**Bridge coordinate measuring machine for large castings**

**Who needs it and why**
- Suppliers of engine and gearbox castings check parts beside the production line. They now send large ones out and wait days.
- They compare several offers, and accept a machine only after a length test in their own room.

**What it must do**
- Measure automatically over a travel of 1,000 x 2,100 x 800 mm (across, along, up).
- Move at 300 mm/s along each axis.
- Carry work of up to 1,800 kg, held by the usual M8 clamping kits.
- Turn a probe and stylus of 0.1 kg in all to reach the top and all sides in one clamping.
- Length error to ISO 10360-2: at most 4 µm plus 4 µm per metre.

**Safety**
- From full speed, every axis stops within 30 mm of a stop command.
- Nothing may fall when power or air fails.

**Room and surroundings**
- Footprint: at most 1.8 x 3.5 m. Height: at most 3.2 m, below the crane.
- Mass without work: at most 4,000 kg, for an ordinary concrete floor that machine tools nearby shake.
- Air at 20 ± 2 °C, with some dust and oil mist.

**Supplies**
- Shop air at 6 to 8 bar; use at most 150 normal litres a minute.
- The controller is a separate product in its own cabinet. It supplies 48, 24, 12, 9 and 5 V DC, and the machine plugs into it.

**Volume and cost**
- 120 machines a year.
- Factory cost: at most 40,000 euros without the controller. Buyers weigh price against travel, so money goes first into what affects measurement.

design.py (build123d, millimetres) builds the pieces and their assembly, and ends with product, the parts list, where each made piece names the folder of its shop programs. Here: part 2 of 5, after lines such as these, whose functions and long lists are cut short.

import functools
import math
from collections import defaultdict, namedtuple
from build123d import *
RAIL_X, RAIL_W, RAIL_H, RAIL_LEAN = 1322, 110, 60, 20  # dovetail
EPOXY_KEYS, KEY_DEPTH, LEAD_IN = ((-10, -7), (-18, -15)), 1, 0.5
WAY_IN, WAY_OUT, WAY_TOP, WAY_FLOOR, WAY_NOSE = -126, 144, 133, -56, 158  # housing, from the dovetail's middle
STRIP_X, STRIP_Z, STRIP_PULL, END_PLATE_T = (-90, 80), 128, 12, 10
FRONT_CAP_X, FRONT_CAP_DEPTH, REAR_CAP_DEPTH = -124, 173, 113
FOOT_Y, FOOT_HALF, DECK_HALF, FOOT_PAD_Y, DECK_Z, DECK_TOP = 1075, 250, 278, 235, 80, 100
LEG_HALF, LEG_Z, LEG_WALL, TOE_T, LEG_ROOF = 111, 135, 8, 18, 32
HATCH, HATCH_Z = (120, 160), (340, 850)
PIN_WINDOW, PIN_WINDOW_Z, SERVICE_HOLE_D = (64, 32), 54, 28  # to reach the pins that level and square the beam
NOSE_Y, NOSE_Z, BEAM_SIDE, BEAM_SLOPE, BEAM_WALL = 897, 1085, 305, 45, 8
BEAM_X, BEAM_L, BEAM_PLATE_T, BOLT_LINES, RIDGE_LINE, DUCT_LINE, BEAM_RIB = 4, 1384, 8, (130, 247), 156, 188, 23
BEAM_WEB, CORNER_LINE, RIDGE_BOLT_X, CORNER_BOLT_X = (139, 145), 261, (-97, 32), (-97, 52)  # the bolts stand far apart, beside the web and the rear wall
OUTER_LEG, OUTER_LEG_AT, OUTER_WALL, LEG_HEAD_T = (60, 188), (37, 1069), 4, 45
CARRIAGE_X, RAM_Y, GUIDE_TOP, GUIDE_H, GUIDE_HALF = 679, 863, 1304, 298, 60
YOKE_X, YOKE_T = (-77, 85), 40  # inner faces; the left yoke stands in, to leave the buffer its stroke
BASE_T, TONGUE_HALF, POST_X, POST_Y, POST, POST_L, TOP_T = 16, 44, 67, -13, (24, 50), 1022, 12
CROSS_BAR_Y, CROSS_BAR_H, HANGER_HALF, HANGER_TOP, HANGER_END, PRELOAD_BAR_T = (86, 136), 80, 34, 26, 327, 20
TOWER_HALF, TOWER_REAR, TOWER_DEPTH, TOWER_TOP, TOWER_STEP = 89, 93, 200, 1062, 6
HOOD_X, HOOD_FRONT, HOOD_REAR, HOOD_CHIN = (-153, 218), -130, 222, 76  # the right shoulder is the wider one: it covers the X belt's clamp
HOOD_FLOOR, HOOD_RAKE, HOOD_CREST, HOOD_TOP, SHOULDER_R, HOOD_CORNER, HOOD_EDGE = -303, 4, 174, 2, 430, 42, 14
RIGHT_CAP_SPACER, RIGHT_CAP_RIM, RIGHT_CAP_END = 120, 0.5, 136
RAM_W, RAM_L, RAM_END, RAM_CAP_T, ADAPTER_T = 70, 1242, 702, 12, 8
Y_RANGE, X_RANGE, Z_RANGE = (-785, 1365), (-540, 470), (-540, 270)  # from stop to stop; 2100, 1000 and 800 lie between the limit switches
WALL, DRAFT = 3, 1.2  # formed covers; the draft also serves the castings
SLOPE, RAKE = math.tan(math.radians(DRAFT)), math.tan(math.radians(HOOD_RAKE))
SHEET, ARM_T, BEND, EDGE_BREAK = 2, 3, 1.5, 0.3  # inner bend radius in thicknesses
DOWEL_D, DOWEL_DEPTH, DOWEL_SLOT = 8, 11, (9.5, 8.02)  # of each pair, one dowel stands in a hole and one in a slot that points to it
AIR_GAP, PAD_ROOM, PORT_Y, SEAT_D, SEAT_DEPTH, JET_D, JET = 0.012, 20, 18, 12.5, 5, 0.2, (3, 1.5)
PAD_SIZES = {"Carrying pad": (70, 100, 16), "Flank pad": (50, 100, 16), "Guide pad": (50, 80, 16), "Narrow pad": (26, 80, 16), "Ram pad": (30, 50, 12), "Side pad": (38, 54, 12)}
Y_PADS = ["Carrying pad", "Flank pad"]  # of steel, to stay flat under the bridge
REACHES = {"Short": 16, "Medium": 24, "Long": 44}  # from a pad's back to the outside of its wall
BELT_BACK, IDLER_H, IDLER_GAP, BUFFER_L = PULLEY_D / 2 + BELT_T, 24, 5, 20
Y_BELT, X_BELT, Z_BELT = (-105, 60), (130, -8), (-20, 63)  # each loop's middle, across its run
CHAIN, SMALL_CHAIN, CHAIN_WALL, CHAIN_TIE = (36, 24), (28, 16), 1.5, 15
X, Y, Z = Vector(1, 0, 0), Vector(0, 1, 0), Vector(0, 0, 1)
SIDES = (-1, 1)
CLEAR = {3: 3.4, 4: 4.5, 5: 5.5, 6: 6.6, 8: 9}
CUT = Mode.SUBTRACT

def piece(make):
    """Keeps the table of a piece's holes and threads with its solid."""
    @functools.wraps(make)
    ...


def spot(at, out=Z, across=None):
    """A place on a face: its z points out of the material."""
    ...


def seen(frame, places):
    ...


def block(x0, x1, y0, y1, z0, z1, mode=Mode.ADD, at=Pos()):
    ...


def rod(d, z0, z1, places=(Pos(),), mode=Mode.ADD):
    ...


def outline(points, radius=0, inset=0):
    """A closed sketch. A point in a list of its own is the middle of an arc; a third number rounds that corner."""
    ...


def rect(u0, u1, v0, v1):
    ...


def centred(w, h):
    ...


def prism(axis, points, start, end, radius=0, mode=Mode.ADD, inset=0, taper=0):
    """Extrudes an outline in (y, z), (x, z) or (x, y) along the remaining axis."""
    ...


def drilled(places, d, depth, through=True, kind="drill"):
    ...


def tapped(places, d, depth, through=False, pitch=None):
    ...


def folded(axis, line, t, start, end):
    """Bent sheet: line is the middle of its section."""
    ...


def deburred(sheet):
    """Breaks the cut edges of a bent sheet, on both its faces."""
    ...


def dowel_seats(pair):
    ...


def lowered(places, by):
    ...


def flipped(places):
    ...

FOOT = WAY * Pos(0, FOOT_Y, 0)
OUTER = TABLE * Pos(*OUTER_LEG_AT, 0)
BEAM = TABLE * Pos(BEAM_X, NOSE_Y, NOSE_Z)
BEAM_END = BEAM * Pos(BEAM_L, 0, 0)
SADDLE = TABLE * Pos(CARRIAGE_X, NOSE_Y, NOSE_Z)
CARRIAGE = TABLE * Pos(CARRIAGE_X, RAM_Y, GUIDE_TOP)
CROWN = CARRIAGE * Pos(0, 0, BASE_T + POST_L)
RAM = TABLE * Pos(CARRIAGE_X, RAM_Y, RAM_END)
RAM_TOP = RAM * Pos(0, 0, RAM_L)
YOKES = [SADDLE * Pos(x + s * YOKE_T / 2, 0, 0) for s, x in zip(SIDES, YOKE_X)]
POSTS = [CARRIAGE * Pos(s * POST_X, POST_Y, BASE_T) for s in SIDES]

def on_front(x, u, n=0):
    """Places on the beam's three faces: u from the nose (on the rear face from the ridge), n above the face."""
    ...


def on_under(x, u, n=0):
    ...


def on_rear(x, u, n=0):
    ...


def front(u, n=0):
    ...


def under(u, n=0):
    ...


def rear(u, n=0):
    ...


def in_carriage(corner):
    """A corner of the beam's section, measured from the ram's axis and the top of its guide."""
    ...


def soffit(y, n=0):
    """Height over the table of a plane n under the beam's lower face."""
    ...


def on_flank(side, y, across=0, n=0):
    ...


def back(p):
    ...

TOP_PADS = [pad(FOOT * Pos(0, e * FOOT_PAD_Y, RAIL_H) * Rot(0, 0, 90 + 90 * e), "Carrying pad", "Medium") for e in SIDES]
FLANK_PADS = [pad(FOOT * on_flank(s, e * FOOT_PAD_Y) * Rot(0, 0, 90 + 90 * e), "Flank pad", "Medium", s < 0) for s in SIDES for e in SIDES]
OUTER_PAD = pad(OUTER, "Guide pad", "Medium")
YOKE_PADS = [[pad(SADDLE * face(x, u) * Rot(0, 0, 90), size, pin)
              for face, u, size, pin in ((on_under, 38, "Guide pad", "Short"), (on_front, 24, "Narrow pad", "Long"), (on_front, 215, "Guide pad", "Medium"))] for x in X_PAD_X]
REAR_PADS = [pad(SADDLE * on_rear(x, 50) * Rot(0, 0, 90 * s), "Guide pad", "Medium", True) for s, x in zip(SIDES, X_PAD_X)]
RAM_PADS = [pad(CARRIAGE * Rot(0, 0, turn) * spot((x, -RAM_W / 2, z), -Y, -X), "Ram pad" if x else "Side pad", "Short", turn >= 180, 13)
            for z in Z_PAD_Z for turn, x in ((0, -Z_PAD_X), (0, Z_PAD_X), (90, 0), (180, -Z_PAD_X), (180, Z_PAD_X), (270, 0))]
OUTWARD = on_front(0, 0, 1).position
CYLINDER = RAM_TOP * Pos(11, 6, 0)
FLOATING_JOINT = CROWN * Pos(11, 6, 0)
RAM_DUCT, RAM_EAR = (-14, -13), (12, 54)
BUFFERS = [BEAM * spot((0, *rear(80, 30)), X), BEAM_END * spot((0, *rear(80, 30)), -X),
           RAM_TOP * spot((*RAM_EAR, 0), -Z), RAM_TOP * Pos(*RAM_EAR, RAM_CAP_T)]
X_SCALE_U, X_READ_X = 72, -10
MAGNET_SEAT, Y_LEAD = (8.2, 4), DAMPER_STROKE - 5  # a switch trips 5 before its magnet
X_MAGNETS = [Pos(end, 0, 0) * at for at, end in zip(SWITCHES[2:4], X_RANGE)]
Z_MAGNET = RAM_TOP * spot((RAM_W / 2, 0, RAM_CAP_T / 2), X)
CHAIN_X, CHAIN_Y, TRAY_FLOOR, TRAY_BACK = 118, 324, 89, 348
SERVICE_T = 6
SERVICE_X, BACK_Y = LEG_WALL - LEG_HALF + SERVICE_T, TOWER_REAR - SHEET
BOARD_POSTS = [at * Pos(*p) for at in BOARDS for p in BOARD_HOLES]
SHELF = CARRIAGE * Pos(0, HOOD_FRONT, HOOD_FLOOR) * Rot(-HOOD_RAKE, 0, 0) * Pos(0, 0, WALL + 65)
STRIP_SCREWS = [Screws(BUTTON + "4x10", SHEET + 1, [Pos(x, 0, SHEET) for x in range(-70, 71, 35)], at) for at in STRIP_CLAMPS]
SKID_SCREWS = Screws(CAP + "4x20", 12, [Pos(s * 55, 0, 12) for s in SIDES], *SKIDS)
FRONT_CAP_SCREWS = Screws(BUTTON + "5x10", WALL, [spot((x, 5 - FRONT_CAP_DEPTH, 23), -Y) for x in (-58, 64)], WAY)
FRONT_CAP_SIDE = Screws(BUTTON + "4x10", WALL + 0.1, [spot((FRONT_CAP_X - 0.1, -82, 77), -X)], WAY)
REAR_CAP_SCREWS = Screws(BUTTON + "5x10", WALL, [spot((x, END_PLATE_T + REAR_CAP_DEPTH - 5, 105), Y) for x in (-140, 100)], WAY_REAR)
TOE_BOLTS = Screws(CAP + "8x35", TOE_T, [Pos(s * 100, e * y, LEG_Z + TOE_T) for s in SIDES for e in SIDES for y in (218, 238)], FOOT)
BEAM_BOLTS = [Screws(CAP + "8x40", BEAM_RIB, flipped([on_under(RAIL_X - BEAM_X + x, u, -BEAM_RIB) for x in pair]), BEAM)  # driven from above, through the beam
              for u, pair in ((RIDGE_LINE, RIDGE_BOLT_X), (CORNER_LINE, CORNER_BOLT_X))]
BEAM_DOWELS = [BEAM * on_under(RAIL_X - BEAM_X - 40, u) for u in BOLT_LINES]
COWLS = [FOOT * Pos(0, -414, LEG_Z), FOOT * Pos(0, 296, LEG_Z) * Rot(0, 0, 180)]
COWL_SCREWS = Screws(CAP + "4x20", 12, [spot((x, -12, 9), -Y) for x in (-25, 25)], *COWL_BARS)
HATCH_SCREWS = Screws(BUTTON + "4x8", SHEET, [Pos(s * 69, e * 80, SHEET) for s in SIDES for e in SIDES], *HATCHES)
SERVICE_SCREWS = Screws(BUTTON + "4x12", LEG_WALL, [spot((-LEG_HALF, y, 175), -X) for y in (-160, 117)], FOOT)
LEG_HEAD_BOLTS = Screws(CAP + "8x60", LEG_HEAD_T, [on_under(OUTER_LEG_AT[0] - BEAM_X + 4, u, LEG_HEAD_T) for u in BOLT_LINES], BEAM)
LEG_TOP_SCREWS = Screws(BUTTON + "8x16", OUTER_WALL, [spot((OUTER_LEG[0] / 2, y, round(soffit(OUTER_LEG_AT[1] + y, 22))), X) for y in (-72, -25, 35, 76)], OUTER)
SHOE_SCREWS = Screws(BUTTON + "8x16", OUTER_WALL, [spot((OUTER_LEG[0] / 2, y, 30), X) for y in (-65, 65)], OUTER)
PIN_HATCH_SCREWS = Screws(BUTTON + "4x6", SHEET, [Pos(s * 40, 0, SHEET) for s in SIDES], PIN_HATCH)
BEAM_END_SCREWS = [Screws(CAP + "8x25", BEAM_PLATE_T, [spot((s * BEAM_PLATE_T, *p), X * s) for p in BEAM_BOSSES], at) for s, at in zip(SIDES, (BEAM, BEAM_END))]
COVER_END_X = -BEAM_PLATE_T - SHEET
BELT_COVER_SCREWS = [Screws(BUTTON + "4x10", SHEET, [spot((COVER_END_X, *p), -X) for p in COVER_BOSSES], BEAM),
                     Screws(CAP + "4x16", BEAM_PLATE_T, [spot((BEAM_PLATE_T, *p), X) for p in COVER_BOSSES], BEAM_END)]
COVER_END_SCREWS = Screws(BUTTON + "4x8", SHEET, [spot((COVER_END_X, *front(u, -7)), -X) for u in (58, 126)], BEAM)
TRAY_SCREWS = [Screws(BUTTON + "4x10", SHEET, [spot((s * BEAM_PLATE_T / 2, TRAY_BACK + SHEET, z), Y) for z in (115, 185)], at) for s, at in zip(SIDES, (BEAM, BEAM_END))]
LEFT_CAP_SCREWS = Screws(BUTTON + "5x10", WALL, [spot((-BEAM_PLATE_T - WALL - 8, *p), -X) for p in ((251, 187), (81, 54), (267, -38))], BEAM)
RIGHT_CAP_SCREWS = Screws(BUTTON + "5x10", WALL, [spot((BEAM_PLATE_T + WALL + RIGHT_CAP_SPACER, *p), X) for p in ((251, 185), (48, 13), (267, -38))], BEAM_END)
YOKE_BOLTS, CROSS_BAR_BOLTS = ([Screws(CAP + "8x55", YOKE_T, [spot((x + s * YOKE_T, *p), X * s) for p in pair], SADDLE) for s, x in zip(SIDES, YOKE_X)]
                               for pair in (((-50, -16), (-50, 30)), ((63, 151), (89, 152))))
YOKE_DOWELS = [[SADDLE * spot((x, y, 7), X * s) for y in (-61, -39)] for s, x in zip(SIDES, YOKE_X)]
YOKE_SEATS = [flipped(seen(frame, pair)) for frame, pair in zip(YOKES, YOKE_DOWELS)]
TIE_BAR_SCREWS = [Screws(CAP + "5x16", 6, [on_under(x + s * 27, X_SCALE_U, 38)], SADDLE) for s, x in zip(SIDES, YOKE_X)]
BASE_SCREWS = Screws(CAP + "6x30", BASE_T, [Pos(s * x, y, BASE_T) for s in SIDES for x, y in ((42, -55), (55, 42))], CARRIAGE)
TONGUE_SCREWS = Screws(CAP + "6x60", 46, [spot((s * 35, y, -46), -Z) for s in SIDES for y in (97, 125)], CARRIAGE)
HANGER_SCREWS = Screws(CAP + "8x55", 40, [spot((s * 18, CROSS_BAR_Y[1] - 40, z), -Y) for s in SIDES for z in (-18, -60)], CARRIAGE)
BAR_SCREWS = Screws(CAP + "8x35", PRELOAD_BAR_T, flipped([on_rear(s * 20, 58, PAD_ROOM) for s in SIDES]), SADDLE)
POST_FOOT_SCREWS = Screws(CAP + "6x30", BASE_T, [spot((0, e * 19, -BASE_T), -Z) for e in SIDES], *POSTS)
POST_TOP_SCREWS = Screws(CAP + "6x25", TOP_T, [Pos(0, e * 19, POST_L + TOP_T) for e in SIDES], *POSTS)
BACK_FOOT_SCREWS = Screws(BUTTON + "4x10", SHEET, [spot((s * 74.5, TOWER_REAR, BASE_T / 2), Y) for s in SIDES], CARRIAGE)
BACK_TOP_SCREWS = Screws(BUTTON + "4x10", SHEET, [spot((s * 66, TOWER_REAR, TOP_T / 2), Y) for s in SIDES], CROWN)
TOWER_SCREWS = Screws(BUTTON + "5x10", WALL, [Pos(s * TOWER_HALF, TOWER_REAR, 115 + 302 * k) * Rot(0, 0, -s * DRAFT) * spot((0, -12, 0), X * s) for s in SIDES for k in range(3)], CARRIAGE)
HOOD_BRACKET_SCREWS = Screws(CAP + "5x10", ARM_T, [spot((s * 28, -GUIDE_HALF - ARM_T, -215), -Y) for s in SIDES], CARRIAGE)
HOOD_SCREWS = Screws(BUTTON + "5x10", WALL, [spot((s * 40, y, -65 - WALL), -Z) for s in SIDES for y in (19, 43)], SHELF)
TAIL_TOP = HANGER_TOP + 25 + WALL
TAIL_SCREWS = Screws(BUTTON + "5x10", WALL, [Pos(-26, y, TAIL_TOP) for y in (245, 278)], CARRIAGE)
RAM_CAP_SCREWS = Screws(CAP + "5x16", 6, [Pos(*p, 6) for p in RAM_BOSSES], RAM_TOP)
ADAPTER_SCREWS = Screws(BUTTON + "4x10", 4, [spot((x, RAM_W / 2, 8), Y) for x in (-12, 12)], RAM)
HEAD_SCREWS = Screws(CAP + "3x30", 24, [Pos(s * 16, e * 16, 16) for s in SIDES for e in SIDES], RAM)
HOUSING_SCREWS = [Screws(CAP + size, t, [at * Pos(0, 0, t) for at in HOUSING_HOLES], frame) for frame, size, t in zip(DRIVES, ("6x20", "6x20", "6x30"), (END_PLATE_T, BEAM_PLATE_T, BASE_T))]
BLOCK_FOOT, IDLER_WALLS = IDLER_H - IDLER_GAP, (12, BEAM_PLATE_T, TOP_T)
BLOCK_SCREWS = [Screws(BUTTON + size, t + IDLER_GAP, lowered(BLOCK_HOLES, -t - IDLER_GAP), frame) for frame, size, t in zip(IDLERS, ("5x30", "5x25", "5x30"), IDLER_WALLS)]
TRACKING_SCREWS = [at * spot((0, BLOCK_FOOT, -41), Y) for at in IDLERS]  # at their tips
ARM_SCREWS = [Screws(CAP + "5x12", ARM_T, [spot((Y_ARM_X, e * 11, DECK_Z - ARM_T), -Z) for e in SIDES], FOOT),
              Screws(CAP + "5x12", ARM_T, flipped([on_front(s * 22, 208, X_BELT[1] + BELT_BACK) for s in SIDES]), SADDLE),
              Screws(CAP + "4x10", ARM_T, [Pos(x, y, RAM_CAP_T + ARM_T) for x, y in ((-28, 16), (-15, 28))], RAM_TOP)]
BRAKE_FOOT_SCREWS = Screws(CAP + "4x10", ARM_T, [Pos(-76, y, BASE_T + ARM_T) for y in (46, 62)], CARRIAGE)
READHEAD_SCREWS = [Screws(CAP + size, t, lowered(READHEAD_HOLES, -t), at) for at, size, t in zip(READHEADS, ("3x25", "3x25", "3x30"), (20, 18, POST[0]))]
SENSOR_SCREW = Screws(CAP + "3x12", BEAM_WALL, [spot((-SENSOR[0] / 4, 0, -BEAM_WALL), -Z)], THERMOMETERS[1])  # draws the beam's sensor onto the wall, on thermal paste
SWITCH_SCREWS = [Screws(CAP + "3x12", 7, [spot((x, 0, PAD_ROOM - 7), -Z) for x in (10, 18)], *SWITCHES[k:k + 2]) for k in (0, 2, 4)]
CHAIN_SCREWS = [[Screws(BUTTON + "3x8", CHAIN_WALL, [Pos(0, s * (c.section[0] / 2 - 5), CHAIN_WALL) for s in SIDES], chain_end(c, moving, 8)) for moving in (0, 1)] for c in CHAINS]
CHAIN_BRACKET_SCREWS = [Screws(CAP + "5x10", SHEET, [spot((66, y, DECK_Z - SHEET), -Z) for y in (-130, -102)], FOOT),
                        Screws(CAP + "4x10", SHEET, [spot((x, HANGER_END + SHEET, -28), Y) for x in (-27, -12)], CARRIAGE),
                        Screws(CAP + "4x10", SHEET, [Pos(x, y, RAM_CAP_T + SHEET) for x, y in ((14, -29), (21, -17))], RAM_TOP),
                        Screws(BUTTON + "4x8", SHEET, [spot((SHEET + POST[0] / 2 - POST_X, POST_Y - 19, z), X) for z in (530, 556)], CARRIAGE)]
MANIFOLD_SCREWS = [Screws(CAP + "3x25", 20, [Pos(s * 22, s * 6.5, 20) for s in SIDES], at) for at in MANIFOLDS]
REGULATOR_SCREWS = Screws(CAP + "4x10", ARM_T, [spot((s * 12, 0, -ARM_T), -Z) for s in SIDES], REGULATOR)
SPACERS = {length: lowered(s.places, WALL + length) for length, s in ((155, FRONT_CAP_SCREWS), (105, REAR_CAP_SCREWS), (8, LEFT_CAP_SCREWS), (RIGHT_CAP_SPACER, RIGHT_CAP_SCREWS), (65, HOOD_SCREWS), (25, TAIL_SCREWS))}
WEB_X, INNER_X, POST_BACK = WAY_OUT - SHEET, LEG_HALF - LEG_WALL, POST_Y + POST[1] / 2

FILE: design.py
@piece
def make_strip_clamp():
    with BuildPart() as p:
        prism("z", centred(STRIP_X[1] - STRIP_X[0], 10), 0, SHEET, 2)
        STRIP_SCREWS[0].clear(depth=SHEET)
    return p.part


SKID, SKID_R = (150, 16, STRIP_Z - DECK_TOP), 5


@piece
def make_strip_skid():
    length, width, height = SKID
    with BuildPart() as p:  # lifts the strip over the foot's manifold and pins
        prism("x", rect(-width / 2, width / 2, 0, height), -length / 2, length / 2, SKID_R)
        SKID_SCREWS.sink(height - SKID_SCREWS.grip)
        SKID_SCREWS.clear()
    return p.part


# ---------------------------------------------------------------- formed covers
# Each *_form gives the outside of a cover, or with inset = WALL the tool that it is drawn over.
def cup(axis, points, rim, floor, radius, inset, dimples=(), slant=None):
    """A drafted cup with rounded edges, and conical seats for its screws; slant is a place on a floor that leans."""
    way = math.copysign(1, floor - rim)
    along = {"x": X, "y": Y, "z": Z}[axis] * way
    with BuildPart() as p:
        prism(axis, points, rim - way * 2 * inset, floor - way * inset, inset=inset * (1 - 2 * SLOPE), taper=DRAFT)
        if slant:
            split(bisect_by=Plane(slant).offset(-inset), keep=Keep.BOTTOM)
        lip = p.faces().sort_by(Axis((0, 0, 0), along))[0].edges()
        fillet([e for e in p.edges() if e not in lip and not e.is_interior], radius - inset)
        for at in dimples:
            with Locations(at * Pos(0, 0, -inset)):
                Cone(6 + 0.4 * inset, 14 + 0.4 * inset, 8, align=(Align.CENTER, Align.CENTER, Align.MIN), mode=CUT)
    return p.part


def shell(form):
    add(form(0))
    add(form(WALL), mode=CUT)


def front_cap_form(inset):
    left = FRONT_CAP_X - 0.05 - 81 * SLOPE
    return cup("y", [(left, -14), [(-50, -50)], (40, -68), (152, -68), (152, 141), (14, 144), (left, 141)], -1, -FRONT_CAP_DEPTH, 9, inset, FRONT_CAP_SCREWS.local)


FRONT_CAP_TRIM, FRONT_CAP_LEDGE = rect(-140, 165, -WAY_NOSE - 2, 12), Pos(0, 0, WAY_TOP - 3) * Rot(-DRAFT, 0, 0)


@piece
def make_front_cap():
    with BuildPart() as p:
        shell(front_cap_form)
        extrude(FRONT_CAP_LEDGE * outline(FRONT_CAP_TRIM), 20, mode=CUT)
        FRONT_CAP_SCREWS.clear()
        FRONT_CAP_SIDE.clear(skip=-1, depth=WALL + 2)
    return p.part


def rear_cap_form(inset):
    return cup("y", rect(-188, 148, -68, WAY_TOP + 1), END_PLATE_T, END_PLATE_T + REAR_CAP_DEPTH, 8, inset, REAR_CAP_SCREWS.local)


@piece
def make_rear_cap():
    with BuildPart() as p:
        shell(rear_cap_form)
        REAR_CAP_SCREWS.clear()
    return p.part


CAP_OUTLINE = [under(5, 4.5), under(283, 4.5), (300, -56), (300, 81), (358, 81), (358, 214), front(298, 4.5), front(5, 4.5)]
CAP_BULGE = [front(38, -20), front(184, -20), front(179, 21), front(154, 39), [front(98, 49.5)], front(46, 42.5), front(37, 31)]
LEFT_CAP_TRIM = [front(-30, PAD_ROOM), (-30, -100), (380, -100), (380, 240), front(330, 8), front(150, 8), front(60, PAD_ROOM)]  # the narrow pad runs in under the bulge
RIGHT_CAP_OUTLINE = [under(0, 5), under(283, 5), (300, -56), (300, 81), (358, 81), (358, 221), front(307, 5.5), front(0, 5.5)]
RIGHT_CAP_STEP = [front(33, -12), front(184, -12), front(181, 15), front(35, 15)]
RIGHT_CAP_BULGE = [front(43, -16), front(176, -16), front(171, 22), front(156, 38), [front(100, 42)], front(44, 39)]  # flat, and no higher than the belt cover
BULGE_END = on_front(90, 0, 24) * Rot(0, 64, 0)
RIGHT_CAP_TRIM = [under(80, -4), under(80, 20), under(310, 20), under(310, -4)]


def left_cap_form(inset):
    return cup("x", CAP_OUTLINE, 26, -24, 6, inset, LEFT_CAP_SCREWS.local) + cup("x", CAP_BULGE, 26, -16, 8, inset)


def right_cap_form(inset):
    with BuildPart() as p:
        add(cup("x", RIGHT_CAP_OUTLINE, RIGHT_CAP_RIM, RIGHT_CAP_END, 4.5, inset, RIGHT_CAP_SCREWS.local))
        add(cup("x", RIGHT_CAP_STEP, RIGHT_CAP_RIM, 92, 5, inset))
        add(cup("x", RIGHT_CAP_BULGE, RIGHT_CAP_RIM, RIGHT_CAP_END, 6, inset, slant=BULGE_END))
    return p.part


@piece
def make_left_cap():
    with BuildPart() as p:
        shell(left_cap_form)
        prism("x", LEFT_CAP_TRIM, 0.5, 30, mode=CUT)
        LEFT_CAP_SCREWS.clear()
    return p.part


@piece
def make_right_cap():
    with BuildPart() as p:
        shell(right_cap_form)
        prism("x", RIGHT_CAP_TRIM, -10, 47, mode=CUT)
        RIGHT_CAP_SCREWS.clear()
    return p.part


FRONT_COWL, REAR_COWL = (236, 27, 19), (101, 21, 28)  # length, height at the nose, slope
COWL_CROWN, COWL_ARCH = 11, [(-75, -8), (75, -8), [(0, 31)]]
REAR_ARCH = [(-70, -8), (70, -8), [(0, 22)]]
COWL_TRIM = [(223, -5), (255, -5), (255, 140), (238.6, 140)]


def cowl_form(inset, length, height, slope):
    radius = (LEG_HALF ** 2 + COWL_CROWN ** 2) / (2 * COWL_CROWN)
    with BuildPart() as p:
        prism("z", rect(-LEG_HALF, LEG_HALF, 0, length + 25), -2 * inset, 170, inset=inset * (1 - 2 * SLOPE), taper=DRAFT)
        rod(2 * (radius - inset), -500, 500, [Pos(0, 0, height + COWL_CROWN) * Rot(slope, 0, 0) * spot((0, 0, -radius), Y)], Mode.INTERSECT)
        fillet([e for e in p.edges() if e.center().Z > 1], 5 - inset)
    return p.part


def front_cowl_form(inset):
    return cowl_form(inset, *FRONT_COWL)


def rear_cowl_form(inset):
    return cowl_form(inset, *REAR_COWL)


@piece
def make_front_cowl():
    with BuildPart() as p:
        shell(front_cowl_form)
        block(-120, 120, FRONT_COWL[0], 300, -5, 180, CUT)
        prism("x", COWL_TRIM, -120, 120, mode=CUT)
        prism("y", COWL_ARCH, -1, 12, mode=CUT)
    return p.part


@piece
def make_rear_cowl():
    with BuildPart() as p:
        shell(rear_cowl_form)
        block(-120, 120, REAR_COWL[0], 300, -5, 180, CUT)
        prism("y", REAR_ARCH, -1, 12, mode=CUT)
    return p.part


@piece
def make_cowl_bar():
    half = LEG_HALF - WALL - 0.1
    with BuildPart() as p:  # bonded across a cowl
        prism("y", [(-half, 0), (half, 0), (half - TOE_T * SLOPE, TOE_T), (TOE_T * SLOPE - half, TOE_T)], -12, 0)
        COWL_SCREWS.clear()
    return p.part


ARCH_PLATE = COWLS[0] * Rot(-DRAFT, 0, 0) * Pos(0, WALL, 0)


@piece
def make_arch_plate():
    with BuildPart() as p:  # bonded behind the front cowl's arch; the cowl's screws go in through its two holes
        prism("y", [(-92, 0), (92, 0), (92, 24), [(0, 33)], (-92, 24)], 0, WALL)
        drilled([spot((at.position.X, 0, at.position.Z), -Y) for at in COWL_SCREWS.local], 9, WALL)
    return p.part


def shoulder(y):
    """A point of the hood's arched top, which runs out into the draft at its crest."""
    lean = math.radians(DRAFT)
    return y, HOOD_TOP - SHOULDER_R * math.cos(lean) + math.sqrt(SHOULDER_R ** 2 - (HOOD_CREST + SHOULDER_R * math.sin(lean) - y) ** 2)


HOOD_ARCH = [shoulder(HOOD_CREST), [shoulder(0)], shoulder(HOOD_FRONT)]
HOOD_RIM = HOOD_REAR + 20  # as formed
HOOD_TRIM = [(HOOD_RIM, 16), (143, -74, 4), (118, -76, 8), (94, -86), [(54, -116)], (30, -155), (34, -182), (0, -223, 4), (HOOD_CHIN, -253), (HOOD_CHIN, -345), (HOOD_RIM, -345)]
HOOD_SLOT = [(-86.5, -108.5, 27), (86.5, -108.5, 27), (93.5, HOOD_RIM), (-93.5, HOOD_RIM)]
RAM_SLOT = [(-40, -40, 8), (40, -40, 8), (40, HOOD_CHIN + 14), (-40, HOOD_CHIN + 14)]


def hood_form(inset):
    rim, (left, right) = HOOD_RIM + 2 * inset, HOOD_X
    depth = rim - HOOD_FRONT
    side = [(HOOD_FRONT, HOOD_FLOOR), (rim, HOOD_FLOOR - depth * RAKE), (rim, HOOD_TOP + (rim - HOOD_CREST) * SLOPE), *HOOD_ARCH]
    plan = [(left, HOOD_FRONT), (right, HOOD_FRONT), (right + depth * SLOPE, rim), (left - depth * SLOPE, rim)]
    with BuildPart() as p:
        prism("x", side, left - 20, right + 20, inset=inset)
        prism("z", plan, -350, 20, inset=inset, mode=Mode.INTERSECT)
        fillet(p.edges().filter_by(Axis.Z).group_by(Axis.Y)[0], HOOD_CORNER - inset)
        fillet([e for e in p.edges() - p.edges().filter_by(Axis.Z) if e.center().Y < HOOD_REAR], HOOD_EDGE - inset)
    return p.part


@piece
def make_hood():
    left, right = HOOD_X[0] - 20, HOOD_X[1] + 20
    with BuildPart() as p:
        shell(hood_form)
        block(left, right, HOOD_REAR, HOOD_RIM + 10, -350, 20, CUT)
        prism("x", HOOD_TRIM, left, right, mode=CUT)
        prism("z", HOOD_SLOT, -150, 20, mode=CUT)
        prism("z", RAM_SLOT, -340, -290, mode=CUT)
        HOOD_SCREWS.clear(CARRIAGE, -1, WALL + 2)
    return p.part


TOWER_SECTIONS = [(-175, 0.1, -60), (308, 0.1, -60), (326, TOWER_STEP, -60), (351, TOWER_STEP, -48), (404, TOWER_STEP, -40), (TOWER_TOP + 9, TOWER_STEP, -40)]  # height, set-back of the panel, its edge


def tower_section(inset, z, step, edge):
    nose = TOWER_REAR - TOWER_DEPTH + step + inset
    side = [(TOWER_HALF - (TOWER_REAR - y) * SLOPE - back - inset, y, r) for y, back, r in ((nose, step, 28 - step - inset), (edge - 17, step, 0), (edge, 0, 0), (TOWER_REAR + 2 * inset, 0, 0))]
    return Plane.XY.offset(z) * outline(side + [(-x, y, r) for x, y, r in side[::-1]])


def tower_form(inset):
    with BuildPart() as p:
        loft([tower_section(inset, *row) for row in TOWER_SECTIONS], ruled=True)
        prism("y", rect(-120, 120, -170, TOWER_TOP - inset), TOWER_REAR + 7, -120, taper=DRAFT, mode=Mode.INTERSECT)
        fillet([e for e in p.faces().sort_by(Axis.Z)[-1].edges() if e.center().Y < TOWER_REAR - 1], 7 - inset)
    return p.part


TOWER_SKIRT = -146
TOWER_TRIM = [(-120, TOWER_SKIRT), (-120, -190), (105, -190), (105, -30), (-76, TOWER_SKIRT)]


@piece
def make_tower_cover():
    with BuildPart() as p:
        shell(tower_form)
        prism("x", TOWER_TRIM, -100, 100, mode=CUT)
        TOWER_SCREWS.clear(skip=-1, depth=WALL + 2)
    return p.part


TAIL_END, TAIL_RIM = 330, -5


def motor_hood_form(inset):
    with BuildPart() as p:
        prism("x", [(64, -25), (209, -25), (203, 40), [(170, 112)], (70, 148)], -100, 100, inset=inset)
        prism("y", [(-TOWER_HALF - 0.5, -30), (TOWER_HALF + 0.5, -30), (TOWER_HALF - 3.5, 160), (3.5 - TOWER_HALF, 160)], 60, 220, inset=inset, mode=Mode.INTERSECT)
        fillet([e for e in p.edges() if e.center().Z > -15 and e.center().Y > 80 and abs(e.center().X) > 50], 10 - inset)
        add(cup("z", rect(-50, 50, 150, TAIL_END + 25), -40, TAIL_TOP, 8, inset))
        block(-100, 100, 0, 400, -18 - inset, 200, Mode.INTERSECT)
        fillet([e for e in p.edges() if 195 < e.center().Y < 212 and abs(e.center().X) < 52 and e.center().Z > 0], 5 + inset)
    return p.part


@piece
def make_motor_hood():
    with BuildPart() as p:
        shell(motor_hood_form)
        block(-100, 100, TOWER_REAR + 0.5, TAIL_END, TAIL_RIM, 160, Mode.INTERSECT)
        TAIL_SCREWS.clear()
    return p.part


# ---------------------------------------------------------------- bridge
def foot_casting(stock=0):
    """Parts at the deck's underside."""
    heel, knee = (tuple(on_flank(1, 0, across, 40).position)[::2] for across in (14, -19))
    with BuildPart() as p:
        half = [(78, 188), (93, 188), (93, 203), (109, 203), (109, FOOT_HALF + 1), (93, FOOT_HALF + 1), (93, DECK_HALF + 2)]
        quarter = [(x, -y) for x, y in half[::-1]] + half
        prism("z", quarter + [(-x, -y) for x, y in quarter], DECK_Z, DECK_TOP, 3, taper=DRAFT)
        for s in SIDES:
            for e in SIDES:
                prism("z", rect(s * 91.5, s * 108.5, e * 204, e * (FOOT_HALF - 0.5)), DECK_TOP, LEG_Z + stock, 3, taper=DRAFT)
                lug = prism("y", [(s * x, *more) for x, *more in ((64, DECK_Z + 1), (64, DECK_Z), (71, DECK_Z, 4), (72.6, heel[1]), heel, knee, (91, DECK_Z + 1))], e * 180, e * 290, mode=Mode.PRIVATE)
                add(lug & prism("z", rect(-120, 120, e * 190, e * (DECK_HALF - 2)), DECK_Z, 0, taper=DRAFT, mode=Mode.PRIVATE))
        if not stock:
            block(-120, 120, -DECK_HALF, DECK_HALF, 0, 150, Mode.INTERSECT)
    return p.part


def pin_holes(pads, frame, wall):
    tapped(seen(frame, [back(q) * Pos(0, 0, q.reach) for q in pads]), 10, wall, True, 0.75)
    drilled(seen(frame, [back(q) * Pos(0, PORT_Y, q.reach) for q in pads]), 7.5, wall)


@piece
def make_foot():
    with BuildPart() as p:
        add(foot_casting())
        pin_holes(TOP_PADS, FOOT, DECK_TOP - DECK_Z)
        pin_holes(FLANK_PADS, FOOT, 16)
        READHEAD_SCREWS[0].clear(FOOT)
        for screws in (TOE_BOLTS, ARM_SCREWS[0], CHAIN_BRACKET_SCREWS[0], SWITCH_SCREWS[0], MANIFOLD_SCREWS[0], SKID_SCREWS):
            screws.tap(FOOT)
    return p.part


def leg_side(inset, low, roof):
    """The drive leg from the side, from height low up to roof under the beam."""
    lean = 0.104
    y0, y1 = -94 + inset - roof * lean, 94 - inset + roof * 0.3
    return [(-190 + inset + (low - LEG_Z) * lean, low), (194 - inset, low), (194 - inset, 226), (206 - inset, 280), [(170 - inset, 664)],
            (y1, soffit(FOOT_Y + y1, roof)), (y0, soffit(FOOT_Y + y0, roof))]


def leg_room():
    with BuildPart() as p:
        side = leg_side(LEG_WALL + 2.5, LEG_Z - 20, LEG_ROOF)
        prism("x", [*side[:2], (*side[2], 40), (*side[3], 40), side[4], (*side[5], 6), (*side[6], 6)], -INNER_X, INNER_X)
        fillet([e for e in p.edges() if e.center().Z > LEG_Z and abs(e.center().X) > 1], 5)
    return p.part


def leg_casting(stock=0):
    """Parts on its middle plane; stock lies on the sole, the toes and the top."""
    draw = LEG_HALF * SLOPE
    with BuildPart() as p:
        sections = ((-LEG_HALF, draw), (0, 0), (LEG_HALF, draw))
        more = [stock and stock + draw - d for _, d in sections]
        loft([Plane.YZ.offset(x) * outline(leg_side(d, LEG_Z - m, -m)) for (x, d), m in zip(sections, more)], ruled=True)
        fillet([e for e in p.edges() if abs(e.center().X) > LEG_HALF - 1 and LEG_Z + 5 < e.center().Z < 900], 4)
        block(-20, 0, -100, 300, 0, 200, CUT, Pos(-LEG_HALF, -90, 1055) * Rot(-38, 0, 0) * Rot(0, DRAFT, 0))  # facet at the top of the inner face
        loft([Plane.YZ.offset(x * 0.968) * outline(rect(-FOOT_HALF - m, FOOT_HALF + m, LEG_Z - m, LEG_Z + TOE_T + 3 - d)) for (x, d), m in zip(sections, more)], ruled=True)
    return p.part


TOE_SEATS, TOE_SEAT_X = [[(e * y, z, 7) for y, z in rect(203, 265, LEG_Z + TOE_T, LEG_Z + 40)] for e in SIDES], 91
HATCH_OPENINGS = [[(y, z + v, 15) for y, v in centred(*HATCH)] for z in HATCH_Z]
LEG_DUCT = FOOT.inverse() * BEAM * on_under(RAIL_X - BEAM_X, DUCT_LINE)


@piece
def make_drive_leg():
    with BuildPart() as p:
        add(leg_casting())
        add(leg_room(), mode=CUT)
        drilled(flipped([LEG_DUCT]), 70, LEG_ROOF + 1, kind="mill")
        for opening in HATCH_OPENINGS:
            prism("x", opening, INNER_X - 1, LEG_HALF, mode=CUT)
        for seat in TOE_SEATS:
            for s in SIDES:
                prism("x", seat, s * TOE_SEAT_X, s * LEG_HALF, mode=CUT)
        TOE_BOLTS.clear()
        for bolts in BEAM_BOLTS:
            bolts.tap(FOOT)
        drilled(flipped(seen(FOOT, BEAM_DOWELS)), DOWEL_D, 10, False, "ream")
        SERVICE_SCREWS.clear()
        HATCH_SCREWS.tap(FOOT, LEG_WALL)
        COWL_SCREWS.tap(FOOT)
    return p.part


@piece
def make_hatch():
    with BuildPart() as p:
        prism("z", centred(HATCH[0] + 36, HATCH[1] + 24), 0, SHEET, 8)
        HATCH_SCREWS.clear()
    return p.part


@piece
def make_service_plate():
    with BuildPart() as p:
        prism("x", [(-170, 163), (130, 163), (130, 200), (55, 410), (-55, 410), (-167, 190)], -INNER_X, SERVICE_X, 5)
        SERVICE_SCREWS.tap(through=SERVICE_T)
        MANIFOLD_SCREWS[1].tap(FOOT, SERVICE_T)
        tapped(seen(FOOT, BOARD_POSTS[:4]), 3, SERVICE_T, True)
    return p.part


OUTER_ROOM = tuple(v - 2 * OUTER_WALL for v in OUTER_LEG)
PIN_OPENING = [(y, PIN_WINDOW_Z + z, 7) for y, z in centred(*PIN_WINDOW)]
OUTER_DUCT = BEAM * on_under(OUTER_LEG_AT[0] - BEAM_X, DUCT_LINE)


def under_beam(half, top, bottom):
    """A band parallel to the beam's lower face, at the outer leg."""
    return [(y, soffit(OUTER_LEG_AT[1] + y, n)) for y, n in ((-half, bottom), (half, bottom), (half, top), (-half, top))]


@piece
def make_outer_leg():
    with BuildPart() as p:
        prism("z", centred(*OUTER_LEG), 3, NOSE_Z, 4)
        prism("z", centred(*OUTER_ROOM), 3, NOSE_Z, mode=CUT)
        prism("x", under_beam(100, -100, 0), -40, 40, mode=CUT)
        prism("x", PIN_OPENING, 0, OUTER_LEG[0], mode=CUT)
        LEG_TOP_SCREWS.clear()
        SHOE_SCREWS.clear()
        PIN_HATCH_SCREWS.tap(OUTER, OUTER_WALL)
    return p.part


@piece
def make_pin_hatch():
    with BuildPart() as p:
        prism("z", centred(PIN_WINDOW[0] + 30, PIN_WINDOW[1] + 8), 0, SHEET, 4)
        PIN_HATCH_SCREWS.clear()
    return p.part


@piece
def make_leg_head():
    with BuildPart() as p:  # 0.4 of play in the tube
        prism("x", under_beam(OUTER_ROOM[1] / 2 - 0.2, 0, LEG_HEAD_T), 0.4 - OUTER_ROOM[0] / 2, OUTER_ROOM[0] / 2, 2)
        LEG_HEAD_BOLTS.clear(OUTER)
        drilled(flipped(seen(OUTER, [OUTER_DUCT])), 12, LEG_HEAD_T)
        LEG_TOP_SCREWS.tap()
    return p.part


@piece
def make_leg_shoe():
    with BuildPart() as p:
        prism("z", rect(0.4 - OUTER_ROOM[0] / 2, OUTER_ROOM[0] / 2, -80, 80), PAD_ROOM, 40, 3)
        pin_holes([OUTER_PAD], OUTER, 20)
        SHOE_SCREWS.tap()
    return p.part


BEAM_FACES = [(under, 10, 280), (rear, 275, 10), (front, BEAM_SIDE - 10, 10)]
# A web ties the ridge to the rib that the legs are bolted to. The X belt returns through the front cell; cables and hose lie in the rear one
BEAM_CELLS = [[under(50, -BEAM_WALL), under(114, -BEAM_WALL), under(120, -BEAM_RIB), under(BEAM_WEB[0], -BEAM_RIB), front(264, -BEAM_WALL), front(50, -BEAM_WALL)],
              [under(BEAM_WEB[1], -BEAM_RIB), under(166, -BEAM_RIB), under(172, -BEAM_WALL), under(229, -BEAM_WALL), under(235, -BEAM_RIB), under(272, -BEAM_RIB),
               rear(250, -BEAM_WALL), rear(48, -BEAM_WALL), under(BEAM_WEB[1], -219)]]
IDLER_NOTCH = [(-12, 113), (74, 113, 7), (74, 179, 7), (-12, 179)]
BEAM_DUCTS = [on_under(RAIL_X - BEAM_X, DUCT_LINE), on_rear(RAIL_X - BEAM_X, 132)]
BOLT_SLOT, BOLT_SLOTS = centred(16, 48), [on_rear(at.position.X, 2 * CORNER_LINE - BEAM_SIDE + 7) for at in BEAM_BOLTS[1].local]  # for the rear bolts and their driver


@piece
def make_beam():
    with BuildPart() as p:
        prism("x", [face(u) for face, *edges in BEAM_FACES for u in edges], 0, BEAM_L)
        chamfer([e for e in p.edges().group_by(Axis.X)[0] if e.length > 100], LEAD_IN)
        for cell in BEAM_CELLS:
            prism("x", cell, 0, BEAM_L, 3, CUT)
        extrude(on_front(0, 0, 1) * outline(IDLER_NOTCH), BEAM_WALL + 2, dir=-OUTWARD, mode=CUT)
        for at, depth in zip(BEAM_DUCTS, (BEAM_RIB, BEAM_WALL)):
            drilled([at], 44, depth, kind="mill")
        drilled(seen(BEAM, [OUTER_DUCT]), 12, BEAM_WALL)
        dowel_seats(seen(BEAM, BEAM_DOWELS))
        SENSOR_SCREW.clear(BEAM)
        drilled(seen(BEAM, X_MAGNETS), *MAGNET_SEAT, False, "counterbore")
        for at in BOLT_SLOTS:
            extrude(at * outline(BOLT_SLOT, 7), -BEAM_WALL, mode=CUT)
        drilled(lowered(BEAM_BOLTS[0].local, BEAM_RIB - 256), 14, 52)  # through the ridge, clear of the pads' tracks
        for bolts in BEAM_BOLTS:
            drilled(flipped(lowered(bolts.local, bolts.grip)), CLEAR[8], bolts.grip)
        LEG_HEAD_BOLTS.tap()
        for screws in BEAM_END_SCREWS:
            screws.tap(BEAM)
    return p.part


BELT_COVER = [front(46, 1), front(49, 1), front(48, 19), front(57, 21), front(58, 36), [front(98, 41)], front(142, 33), front(143, 22), front(153, 22), front(155, 27),
              front(170, 17), front(172, 19), front(151, 34), [front(98, 44)], front(56, 39), front(56, 37), front(53, 36), front(52, 38), [front(45.5, 34)], front(43, 27)]


@piece
def make_belt_cover():
    with BuildPart() as p:
        prism("x", BELT_COVER, -BEAM_PLATE_T, BEAM_L)
        for screws in BELT_COVER_SCREWS:
            screws.tap(BEAM)
    return p.part


COVER_LOBE = [front(150, 33), front(98, 42), front(45, 33)]

def beam_plate(k, frame, lobe):
    prism("x", [under(12, -1), under(278, -1), (290, -50), (290, TRAY_FLOOR + 4, 7), (TRAY_BACK, TRAY_FLOOR + 4), (TRAY_BACK, 205), front(291, -1),
                *lobe, front(12, -1)], 0, SIDES[k] * BEAM_PLATE_T, 2)
    BEAM_END_SCREWS[k].clear()
    TRAY_SCREWS[k].tap()
    tapped(seen(frame, [BUFFERS[k]]), 6, BEAM_PLATE_T, True)


def tensioner_holes(k, frame):
    BLOCK_SCREWS[k].clear(frame, depth=IDLER_WALLS[k])
    tapped(lowered(seen(frame, [TRACKING_SCREWS[k]]), -BLOCK_SCREWS[k].grip), 5, IDLER_WALLS[k], True)


@piece
def make_cover_end():
    with BuildPart() as p:  # the belt cover slides in over the left plate once the belt is clamped
        prism("x", [front(45, -13), front(134, -13), front(138, 12), front(160, 20), *COVER_LOBE], COVER_END_X, -BEAM_PLATE_T, 2)
        BELT_COVER_SCREWS[0].clear()
        COVER_END_SCREWS.clear()
    return p.part


@piece
def make_left_plate():
    with BuildPart() as p:
        beam_plate(0, BEAM, [(*front(176, -1), 7), front(162, 9), front(144, 9), (*front(134, -1), 7)])
        tensioner_holes(1, BEAM)
        COVER_END_SCREWS.tap(through=BEAM_PLATE_T)
        tapped(seen(BEAM, SPACERS[8]), 5, BEAM_PLATE_T, True)
        rod(70, -BEAM_PLATE_T, 0, [spot((0, 195, 20), X)], CUT)  # to reach the hose
    return p.part


@piece
def make_right_plate():
    with BuildPart() as p:
        beam_plate(1, BEAM_END, [(*front(167, -1), 7), front(166, 19), front(153, 33), front(48, 33), (*front(47, -1), 7)])
        BELT_COVER_SCREWS[1].clear()
        HOUSING_SCREWS[1].clear(BEAM_END)
        tapped(seen(BEAM_END, SPACERS[RIGHT_CAP_SPACER]), 5, BEAM_PLATE_T, True)
        prism("x", [front(X_BELT[0] + u, X_BELT[1] + n) for u, n in centred(20, 48)], 0, BEAM_PLATE_T, 7, CUT)
        rod(70, 0, BEAM_PLATE_T, [spot((0, *front(145, -118)), X)], CUT)
    return p.part


CHAIN_TRAY = ("x", [(293, -45), (293, TRAY_FLOOR - 1), (TRAY_BACK + 1, TRAY_FLOOR - 1), (TRAY_BACK + 1, 206)], SHEET, -BEAM_PLATE_T - 3, BEAM_L + BEAM_PLATE_T + 3)


@piece
def make_chain_tray():
    with BuildPart() as p:
        folded(*CHAIN_TRAY)
        deburred(p)
        for screws in TRAY_SCREWS:
            screws.clear(BEAM)
        CHAIN_SCREWS[1][0].clear(BEAM, CHAIN_WALL, SHEET)
    return p.part


# ---------------------------------------------------------------- carriage and tower
# Ram guide, yokes, cross bar and tower base close into one frame round the belt cover; the hanger reaches from it over the ridge to the preload bar.
GUIDE_NOTCH = [(*corner, 11) for corner in rect(22, 80, -245, -78)]


def guide_room(z0=-GUIDE_H, z1=0):
    with BuildPart() as p:
        prism("z", centred(100, 100), z0, z1, 5)
    return p.part


def guide_casting(stock=0):
    """Parts on the plane through the ram's axis; stock lies on the top and on the wings."""
    draw = GUIDE_HALF * SLOPE
    side = [(GUIDE_HALF, -GUIDE_HALF, 15), (GUIDE_HALF + draw, 0), (GUIDE_HALF, GUIDE_HALF, 15)]
    with BuildPart() as p:
        prism("z", side + [(-c[0], -c[1], *c[2:]) for c in side], -GUIDE_H, 10)
        prism("x", [(-70, 1.5 - GUIDE_H), (0, -GUIDE_H), (70, 1.5 - GUIDE_H), (70, stock), (0, stock * 1.6), (-70, stock)], -70, 70, mode=Mode.INTERSECT)
        for y in (-38, 8):
            prism("y", rect(YOKE_X[0] - 4, YOKE_X[1] + 4, -250, -174), 0, y, taper=DRAFT)
        if not stock:
            block(*YOKE_X, -70, 70, -GUIDE_H - 1, 1, Mode.INTERSECT)
    return p.part


@piece
def make_ram_guide():
    with BuildPart() as p:
        add(guide_casting())
        add(guide_room(), mode=CUT)
        prism("x", GUIDE_NOTCH, -70, 70, mode=CUT)  # clears the beam's nose
        drilled(seen(CARRIAGE, [back(q) * Pos(0, 0, q.reach + 2) for q in RAM_PADS[2::3]]), 22, 2, False, "counterbore")
        drilled(seen(CARRIAGE, [back(q) * Pos(0, PORT_Y, q.reach + 2) for q in RAM_PADS[2::3]]), 10, 2, False, "counterbore")
        pin_holes(RAM_PADS, CARRIAGE, 10)
        BASE_SCREWS.tap()
        HOOD_BRACKET_SCREWS.tap(through=10)
        MANIFOLD_SCREWS[2].tap(CARRIAGE, 10)
        for bolts, dowels in zip(YOKE_BOLTS, YOKE_DOWELS):
            bolts.tap(CARRIAGE)
            drilled(seen(CARRIAGE, dowels), DOWEL_D, 10, False, "ream")
    return p.part


YOKE = [under(80, 32), under(80, PAD_ROOM), (*under(-4, PAD_ROOM), 9), (*front(-4, PAD_ROOM), 9), front(35, PAD_ROOM), (*front(35, 45), 9), (*front(98, 53), 40), (*front(154, 43), 20),
        front(186, PAD_ROOM), front(232, PAD_ROOM), front(232, 40), (*front(192, 40), 9), (*front(146, 86), 20), (*front(86, 92), 20), (*front(40, 60), 12),
        (*front(5, 60), 12), (-74, 44), (-74, -32), (*under(0, 32), 20)]


def yoke(k):
    half = YOKE_T / 2
    with BuildPart() as p:
        prism("x", YOKE, -half, half, 2)
        for q in YOKE_PADS[k]:
            pin_holes([q], YOKES[k], REACHES[q.pin] - 4)
        YOKE_BOLTS[k].clear(YOKES[k])
        CROSS_BAR_BOLTS[k].clear(YOKES[k])
        dowel_seats(YOKE_SEATS[k])
        TIE_BAR_SCREWS[k].tap(YOKES[k], 12)
    return p.part


@piece
def make_left_yoke():
    return yoke(0)


@piece
def make_right_yoke():
    return yoke(1)


TIE_BAR, PRELOAD_BAR = SADDLE * on_under(0, X_SCALE_U, PAD_ROOM), SADDLE * on_rear(0, 50, PAD_ROOM)


@piece
def make_tie_bar():
    left, right = YOKE_X
    with BuildPart() as p:
        prism("z", rect(left - YOKE_T + 3, right + YOKE_T - 3, -8, 8), 12, 18, 3)
        block(left + 1, right - 1, -8, 8, 0, 12)
        for screws in (*TIE_BAR_SCREWS, READHEAD_SCREWS[1]):
            screws.clear(TIE_BAR)
    return p.part


@piece
def make_preload_bar():
    left, right = BEAM_X + BUFFER_L - CARRIAGE_X - X_RANGE[0], BEAM_X + BEAM_L - BUFFER_L - CARRIAGE_X - X_RANGE[1]
    with BuildPart() as p:  # its ends meet the buffers
        prism("z", [(left, -18), (130, -18), (150, 18, 20), (right, 18), (right, 42), (150, 42, 20), (130, 54), (left, 54)], 0, PRELOAD_BAR_T, 4)
        pin_holes(REAR_PADS, PRELOAD_BAR, PRELOAD_BAR_T)
        BAR_SCREWS.clear(PRELOAD_BAR)
        SWITCH_SCREWS[1].tap(PRELOAD_BAR)
    return p.part


@piece
def make_cross_bar():
    left, right = ([(x, -CROSS_BAR_H), (x, -52), (s * TONGUE_HALF, 0)] for s, x in zip(SIDES, YOKE_X))
    with BuildPart() as p:
        prism("y", right + left[::-1], *CROSS_BAR_Y)
        for screws, through in ((HANGER_SCREWS, CROSS_BAR_Y[1] - CROSS_BAR_Y[0]), (TONGUE_SCREWS, CROSS_BAR_H)):
            screws.sink(through - screws.grip)
            screws.clear()
        drilled(flipped(seen(CARRIAGE, HOUSING_SCREWS[2].places[1:])), 12, 7, False, "counterbore")  # room for a screw's head
        for bolts in CROSS_BAR_BOLTS:
            bolts.tap(CARRIAGE)
    return p.part


@piece
def make_hanger():
    seat, arm = PAD_ROOM + PRELOAD_BAR_T, X_BELT[1] + BELT_BACK + ARM_T
    toe, ridge, crook, heel = (in_carriage(c) for c in (front(185, arm), front(292, arm), rear(11.5, seat), rear(72, seat)))
    with BuildPart() as p:
        prism("x", [(CROSS_BAR_Y[1], toe[1]), toe, (*ridge, 10), (*crook, 10), heel, (HANGER_END, heel[1] + 5), (HANGER_END, 4), (305, HANGER_TOP), (215, HANGER_TOP),
                    (195, BASE_T, 10), (CROSS_BAR_Y[1], BASE_T)], -HANGER_HALF, HANGER_HALF)
        for screws in (HANGER_SCREWS, BAR_SCREWS, ARM_SCREWS[1], CHAIN_BRACKET_SCREWS[1]):
            screws.tap(CARRIAGE)
        tapped(seen(CARRIAGE, SPACERS[25]), 5, 9)
    return p.part


@piece
def make_tower_base():
    half = [(63, -63, 3), (63, -39, 7), (81, -39, 1), (81, 18, 3), (63, 18, 7), (63, 34, 7), (81, 34, 3), (81, BACK_Y, 3), (TONGUE_HALF, BACK_Y, 7), (TONGUE_HALF, CROSS_BAR_Y[1] - 1, 4)]
    with BuildPart() as p:
        prism("z", half + [(-x, y, r) for x, y, r in half[::-1]], 0, BASE_T)
        prism("z", centred(RAM_W + 10, RAM_W + 10), 0, BASE_T, 7, CUT)
        for screws in (BASE_SCREWS, POST_FOOT_SCREWS, HOUSING_SCREWS[2]):
            screws.clear(CARRIAGE)
        TONGUE_SCREWS.tap(through=BASE_T)
        BACK_FOOT_SCREWS.tap()
        BRAKE_FOOT_SCREWS.tap(through=BASE_T)
    return p.part


POST_VOID = centred(POST[0] - 8, POST[1] - 24)


def post():
    prism("z", centred(*POST), 0, POST_L, 2)
    prism("z", POST_VOID, 0, POST_L, 3, CUT)
    POST_FOOT_SCREWS.tap()
    POST_TOP_SCREWS.tap()


@piece
def make_left_post():
    with BuildPart() as p:
        post()
        CHAIN_BRACKET_SCREWS[3].tap(POSTS[0])
    return p.part


@piece
def make_right_post():
    with BuildPart() as p:
        post()
        READHEAD_SCREWS[2].clear(POSTS[1])
        SWITCH_SCREWS[2].tap(POSTS[1])
    return p.part


@piece
def make_tower_top():
    with BuildPart() as p:
        prism("z", rect(-79, 79, POST_Y - POST[1] / 2, BACK_Y), 0, TOP_T, 3)
        POST_TOP_SCREWS.clear(CROWN)
        tensioner_holes(2, CROWN)
        BACK_TOP_SCREWS.tap()
        tapped(flipped(seen(CROWN, [FLOATING_JOINT])), 8, TOP_T, True)
    return p.part


BACK_HALF = TOWER_HALF - WALL - SHEET / 2 - SLOPE
TOWER_BACK = ("z", [(21 * SLOPE - BACK_HALF, BACK_Y - 20), (-BACK_HALF, BACK_Y + 1), (BACK_HALF, BACK_Y + 1), (BACK_HALF - 21 * SLOPE, BACK_Y - 20)], SHEET, 0, TOWER_TOP - 7)
BACK_NOTCH, CLINCH_HOLE, STANDOFF_D = (-53, 69, 110), 6.4, 4.2
VENTS = [spot((x, TOWER_REAR, TOWER_TOP - z), Y) for x in range(20, 66, 15) for z in range(45, 76, 15)]  # let the Z drive's warm air out
CLINCH_NUTS = flipped(lowered(TOWER_SCREWS.places, WALL + SHEET))
SHELF_LIP = tuple((CARRIAGE.inverse() * SHELF * Pos(0, 2, ARM_T / 2)).position)[1:]
SHELF_BACK, SPACER_NUTS = -GUIDE_HALF - ARM_T / 2, flipped(lowered(SPACERS[65], ARM_T))
HOOD_BRACKET = ("x", [(SHELF_BACK, -205), (SHELF_BACK, SHELF_LIP[1] + (SHELF_LIP[0] - SHELF_BACK) * RAKE), SHELF_LIP], ARM_T, -48, 48)


@piece
def make_tower_back():
    with BuildPart() as p:
        folded(*TOWER_BACK)
        block(*BACK_NOTCH[:2], BACK_Y, TOWER_REAR, 0, BACK_NOTCH[2], CUT)
        drilled(VENTS, 10, SHEET)
        deburred(p)
        BACK_FOOT_SCREWS.clear()
        BACK_TOP_SCREWS.clear(CARRIAGE)
        drilled(lowered(TOWER_SCREWS.local, WALL - 0.1), CLINCH_HOLE, SHEET + 0.2)
        drilled(seen(CARRIAGE, BOARD_POSTS[4:]), STANDOFF_D, SHEET)
    return p.part


@piece
def make_hood_bracket():
    with BuildPart() as p:
        folded(*HOOD_BRACKET)
        HOOD_BRACKET_SCREWS.clear()
        REGULATOR_SCREWS.clear(CARRIAGE)
        tapped(seen(CARRIAGE, SPACERS[65]), 5, ARM_T, True)
    return p.part


# ---------------------------------------------------------------- ram
def octagon(half, corner):
    side = [(half, corner - half), (half, half - corner), (half - corner, half), (corner - half, half)]
    return side + [(-x, -y) for x, y in side]


RAM_VOID = octagon(RAM_W / 2 - 4, 13)


@piece
def make_ram():
    with BuildPart() as p:
        prism("z", octagon(RAM_W / 2, 2), 0, RAM_L)
        chamfer([e for e in p.edges().group_by(Axis.Z)[0] if e.length > 10], LEAD_IN)
        prism("z", RAM_VOID, 0, RAM_L, mode=CUT)
        RAM_CAP_SCREWS.tap(RAM)
        ADAPTER_SCREWS.clear()
    return p.part


@piece
def make_ram_cap():
    half, (x, y) = RAM_W / 2, RAM_EAR
    with BuildPart() as p:
        prism("z", [(-half, -half), (half, -half), (half, half), (x + 12, half, 6), (x + 12, y + 11), (x - 12, y + 11), (x - 12, half, 6), (-half, half)], 0, RAM_CAP_T, 2)
        RAM_CAP_SCREWS.sink(6)
        RAM_CAP_SCREWS.clear()
        drilled([Pos(*RAM_DUCT, RAM_CAP_T)], 22, RAM_CAP_T)
        tapped(lowered(seen(RAM_TOP, [CYLINDER]), -RAM_CAP_T), 22, RAM_CAP_T, True, 1.5)  # nose of an ISO 6432 cylinder
        tapped([Pos(x, y, RAM_CAP_T)], 6, RAM_CAP_T, True)
        drilled(seen(RAM_TOP, [Z_MAGNET]), *MAGNET_SEAT, False, "counterbore")
        ARM_SCREWS[2].tap(through=RAM_CAP_T)
        CHAIN_BRACKET_SCREWS[2].tap(through=RAM_CAP_T)
    return p.part


@piece
def make_head_adapter():
    with BuildPart() as p:
        prism("z", octagon(RAM_W / 2, 2), -ADAPTER_T, 0)
        prism("z", [(x, y + 0.2) for x, y in RAM_VOID], 0, 16, inset=0.2)  # spigot, drawn against the ram's rear wall
        drilled([Pos(0, 0, 16)], 24, 16 + ADAPTER_T)
        HEAD_SCREWS.clear()
        ADAPTER_SCREWS.tap()
    return p.part


# ---------------------------------------------------------------- air bearings
# Each half of a pad has its own jet and shallow H of grooves, so it rights itself, and holds too little air to hammer. A drilled gallery joins the jets to the port.
# At 5 bar the pads fly at 9 to 20 um on about 3 normal litres a minute each. At 6 um the six sizes carry 1770, 1220, 930, 435, 380 and 515 N.
# Pads, beam and ram are lapped as their last step.
GROOVE_W, GROOVE_DEPTHS = 1, {size: 0.02 if size in Y_PADS else 0.015 for size in PAD_SIZES}
GALLERY_PLUGS = {100: 8, 80: 6, 50: 4}  # thread and length, from this length of pad up


def pad_jets(size):
    return [spot((0, e * (PAD_SIZES[size][1] // 4), 0), -Z) for e in SIDES]


def pad_grooves(size):
    """The two ends of each groove."""
    w, length, _ = PAD_SIZES[size]
    x, reach = round(0.35 * w), round(0.15 * length)
    return [ends for at in pad_jets(size) for y in [at.position.Y] for ends in (((-x, y), (x, y)), *[((s * x, y - reach), (s * x, y + reach)) for s in SIDES])]


def gallery_plug(size):
    return max(plug for length, plug in GALLERY_PLUGS.items() if PAD_SIZES[size][1] >= length)


def gallery_mouth(size):
    _, length, t = PAD_SIZES[size]
    return spot((0, length / 2, t / 2 - 2), Y)
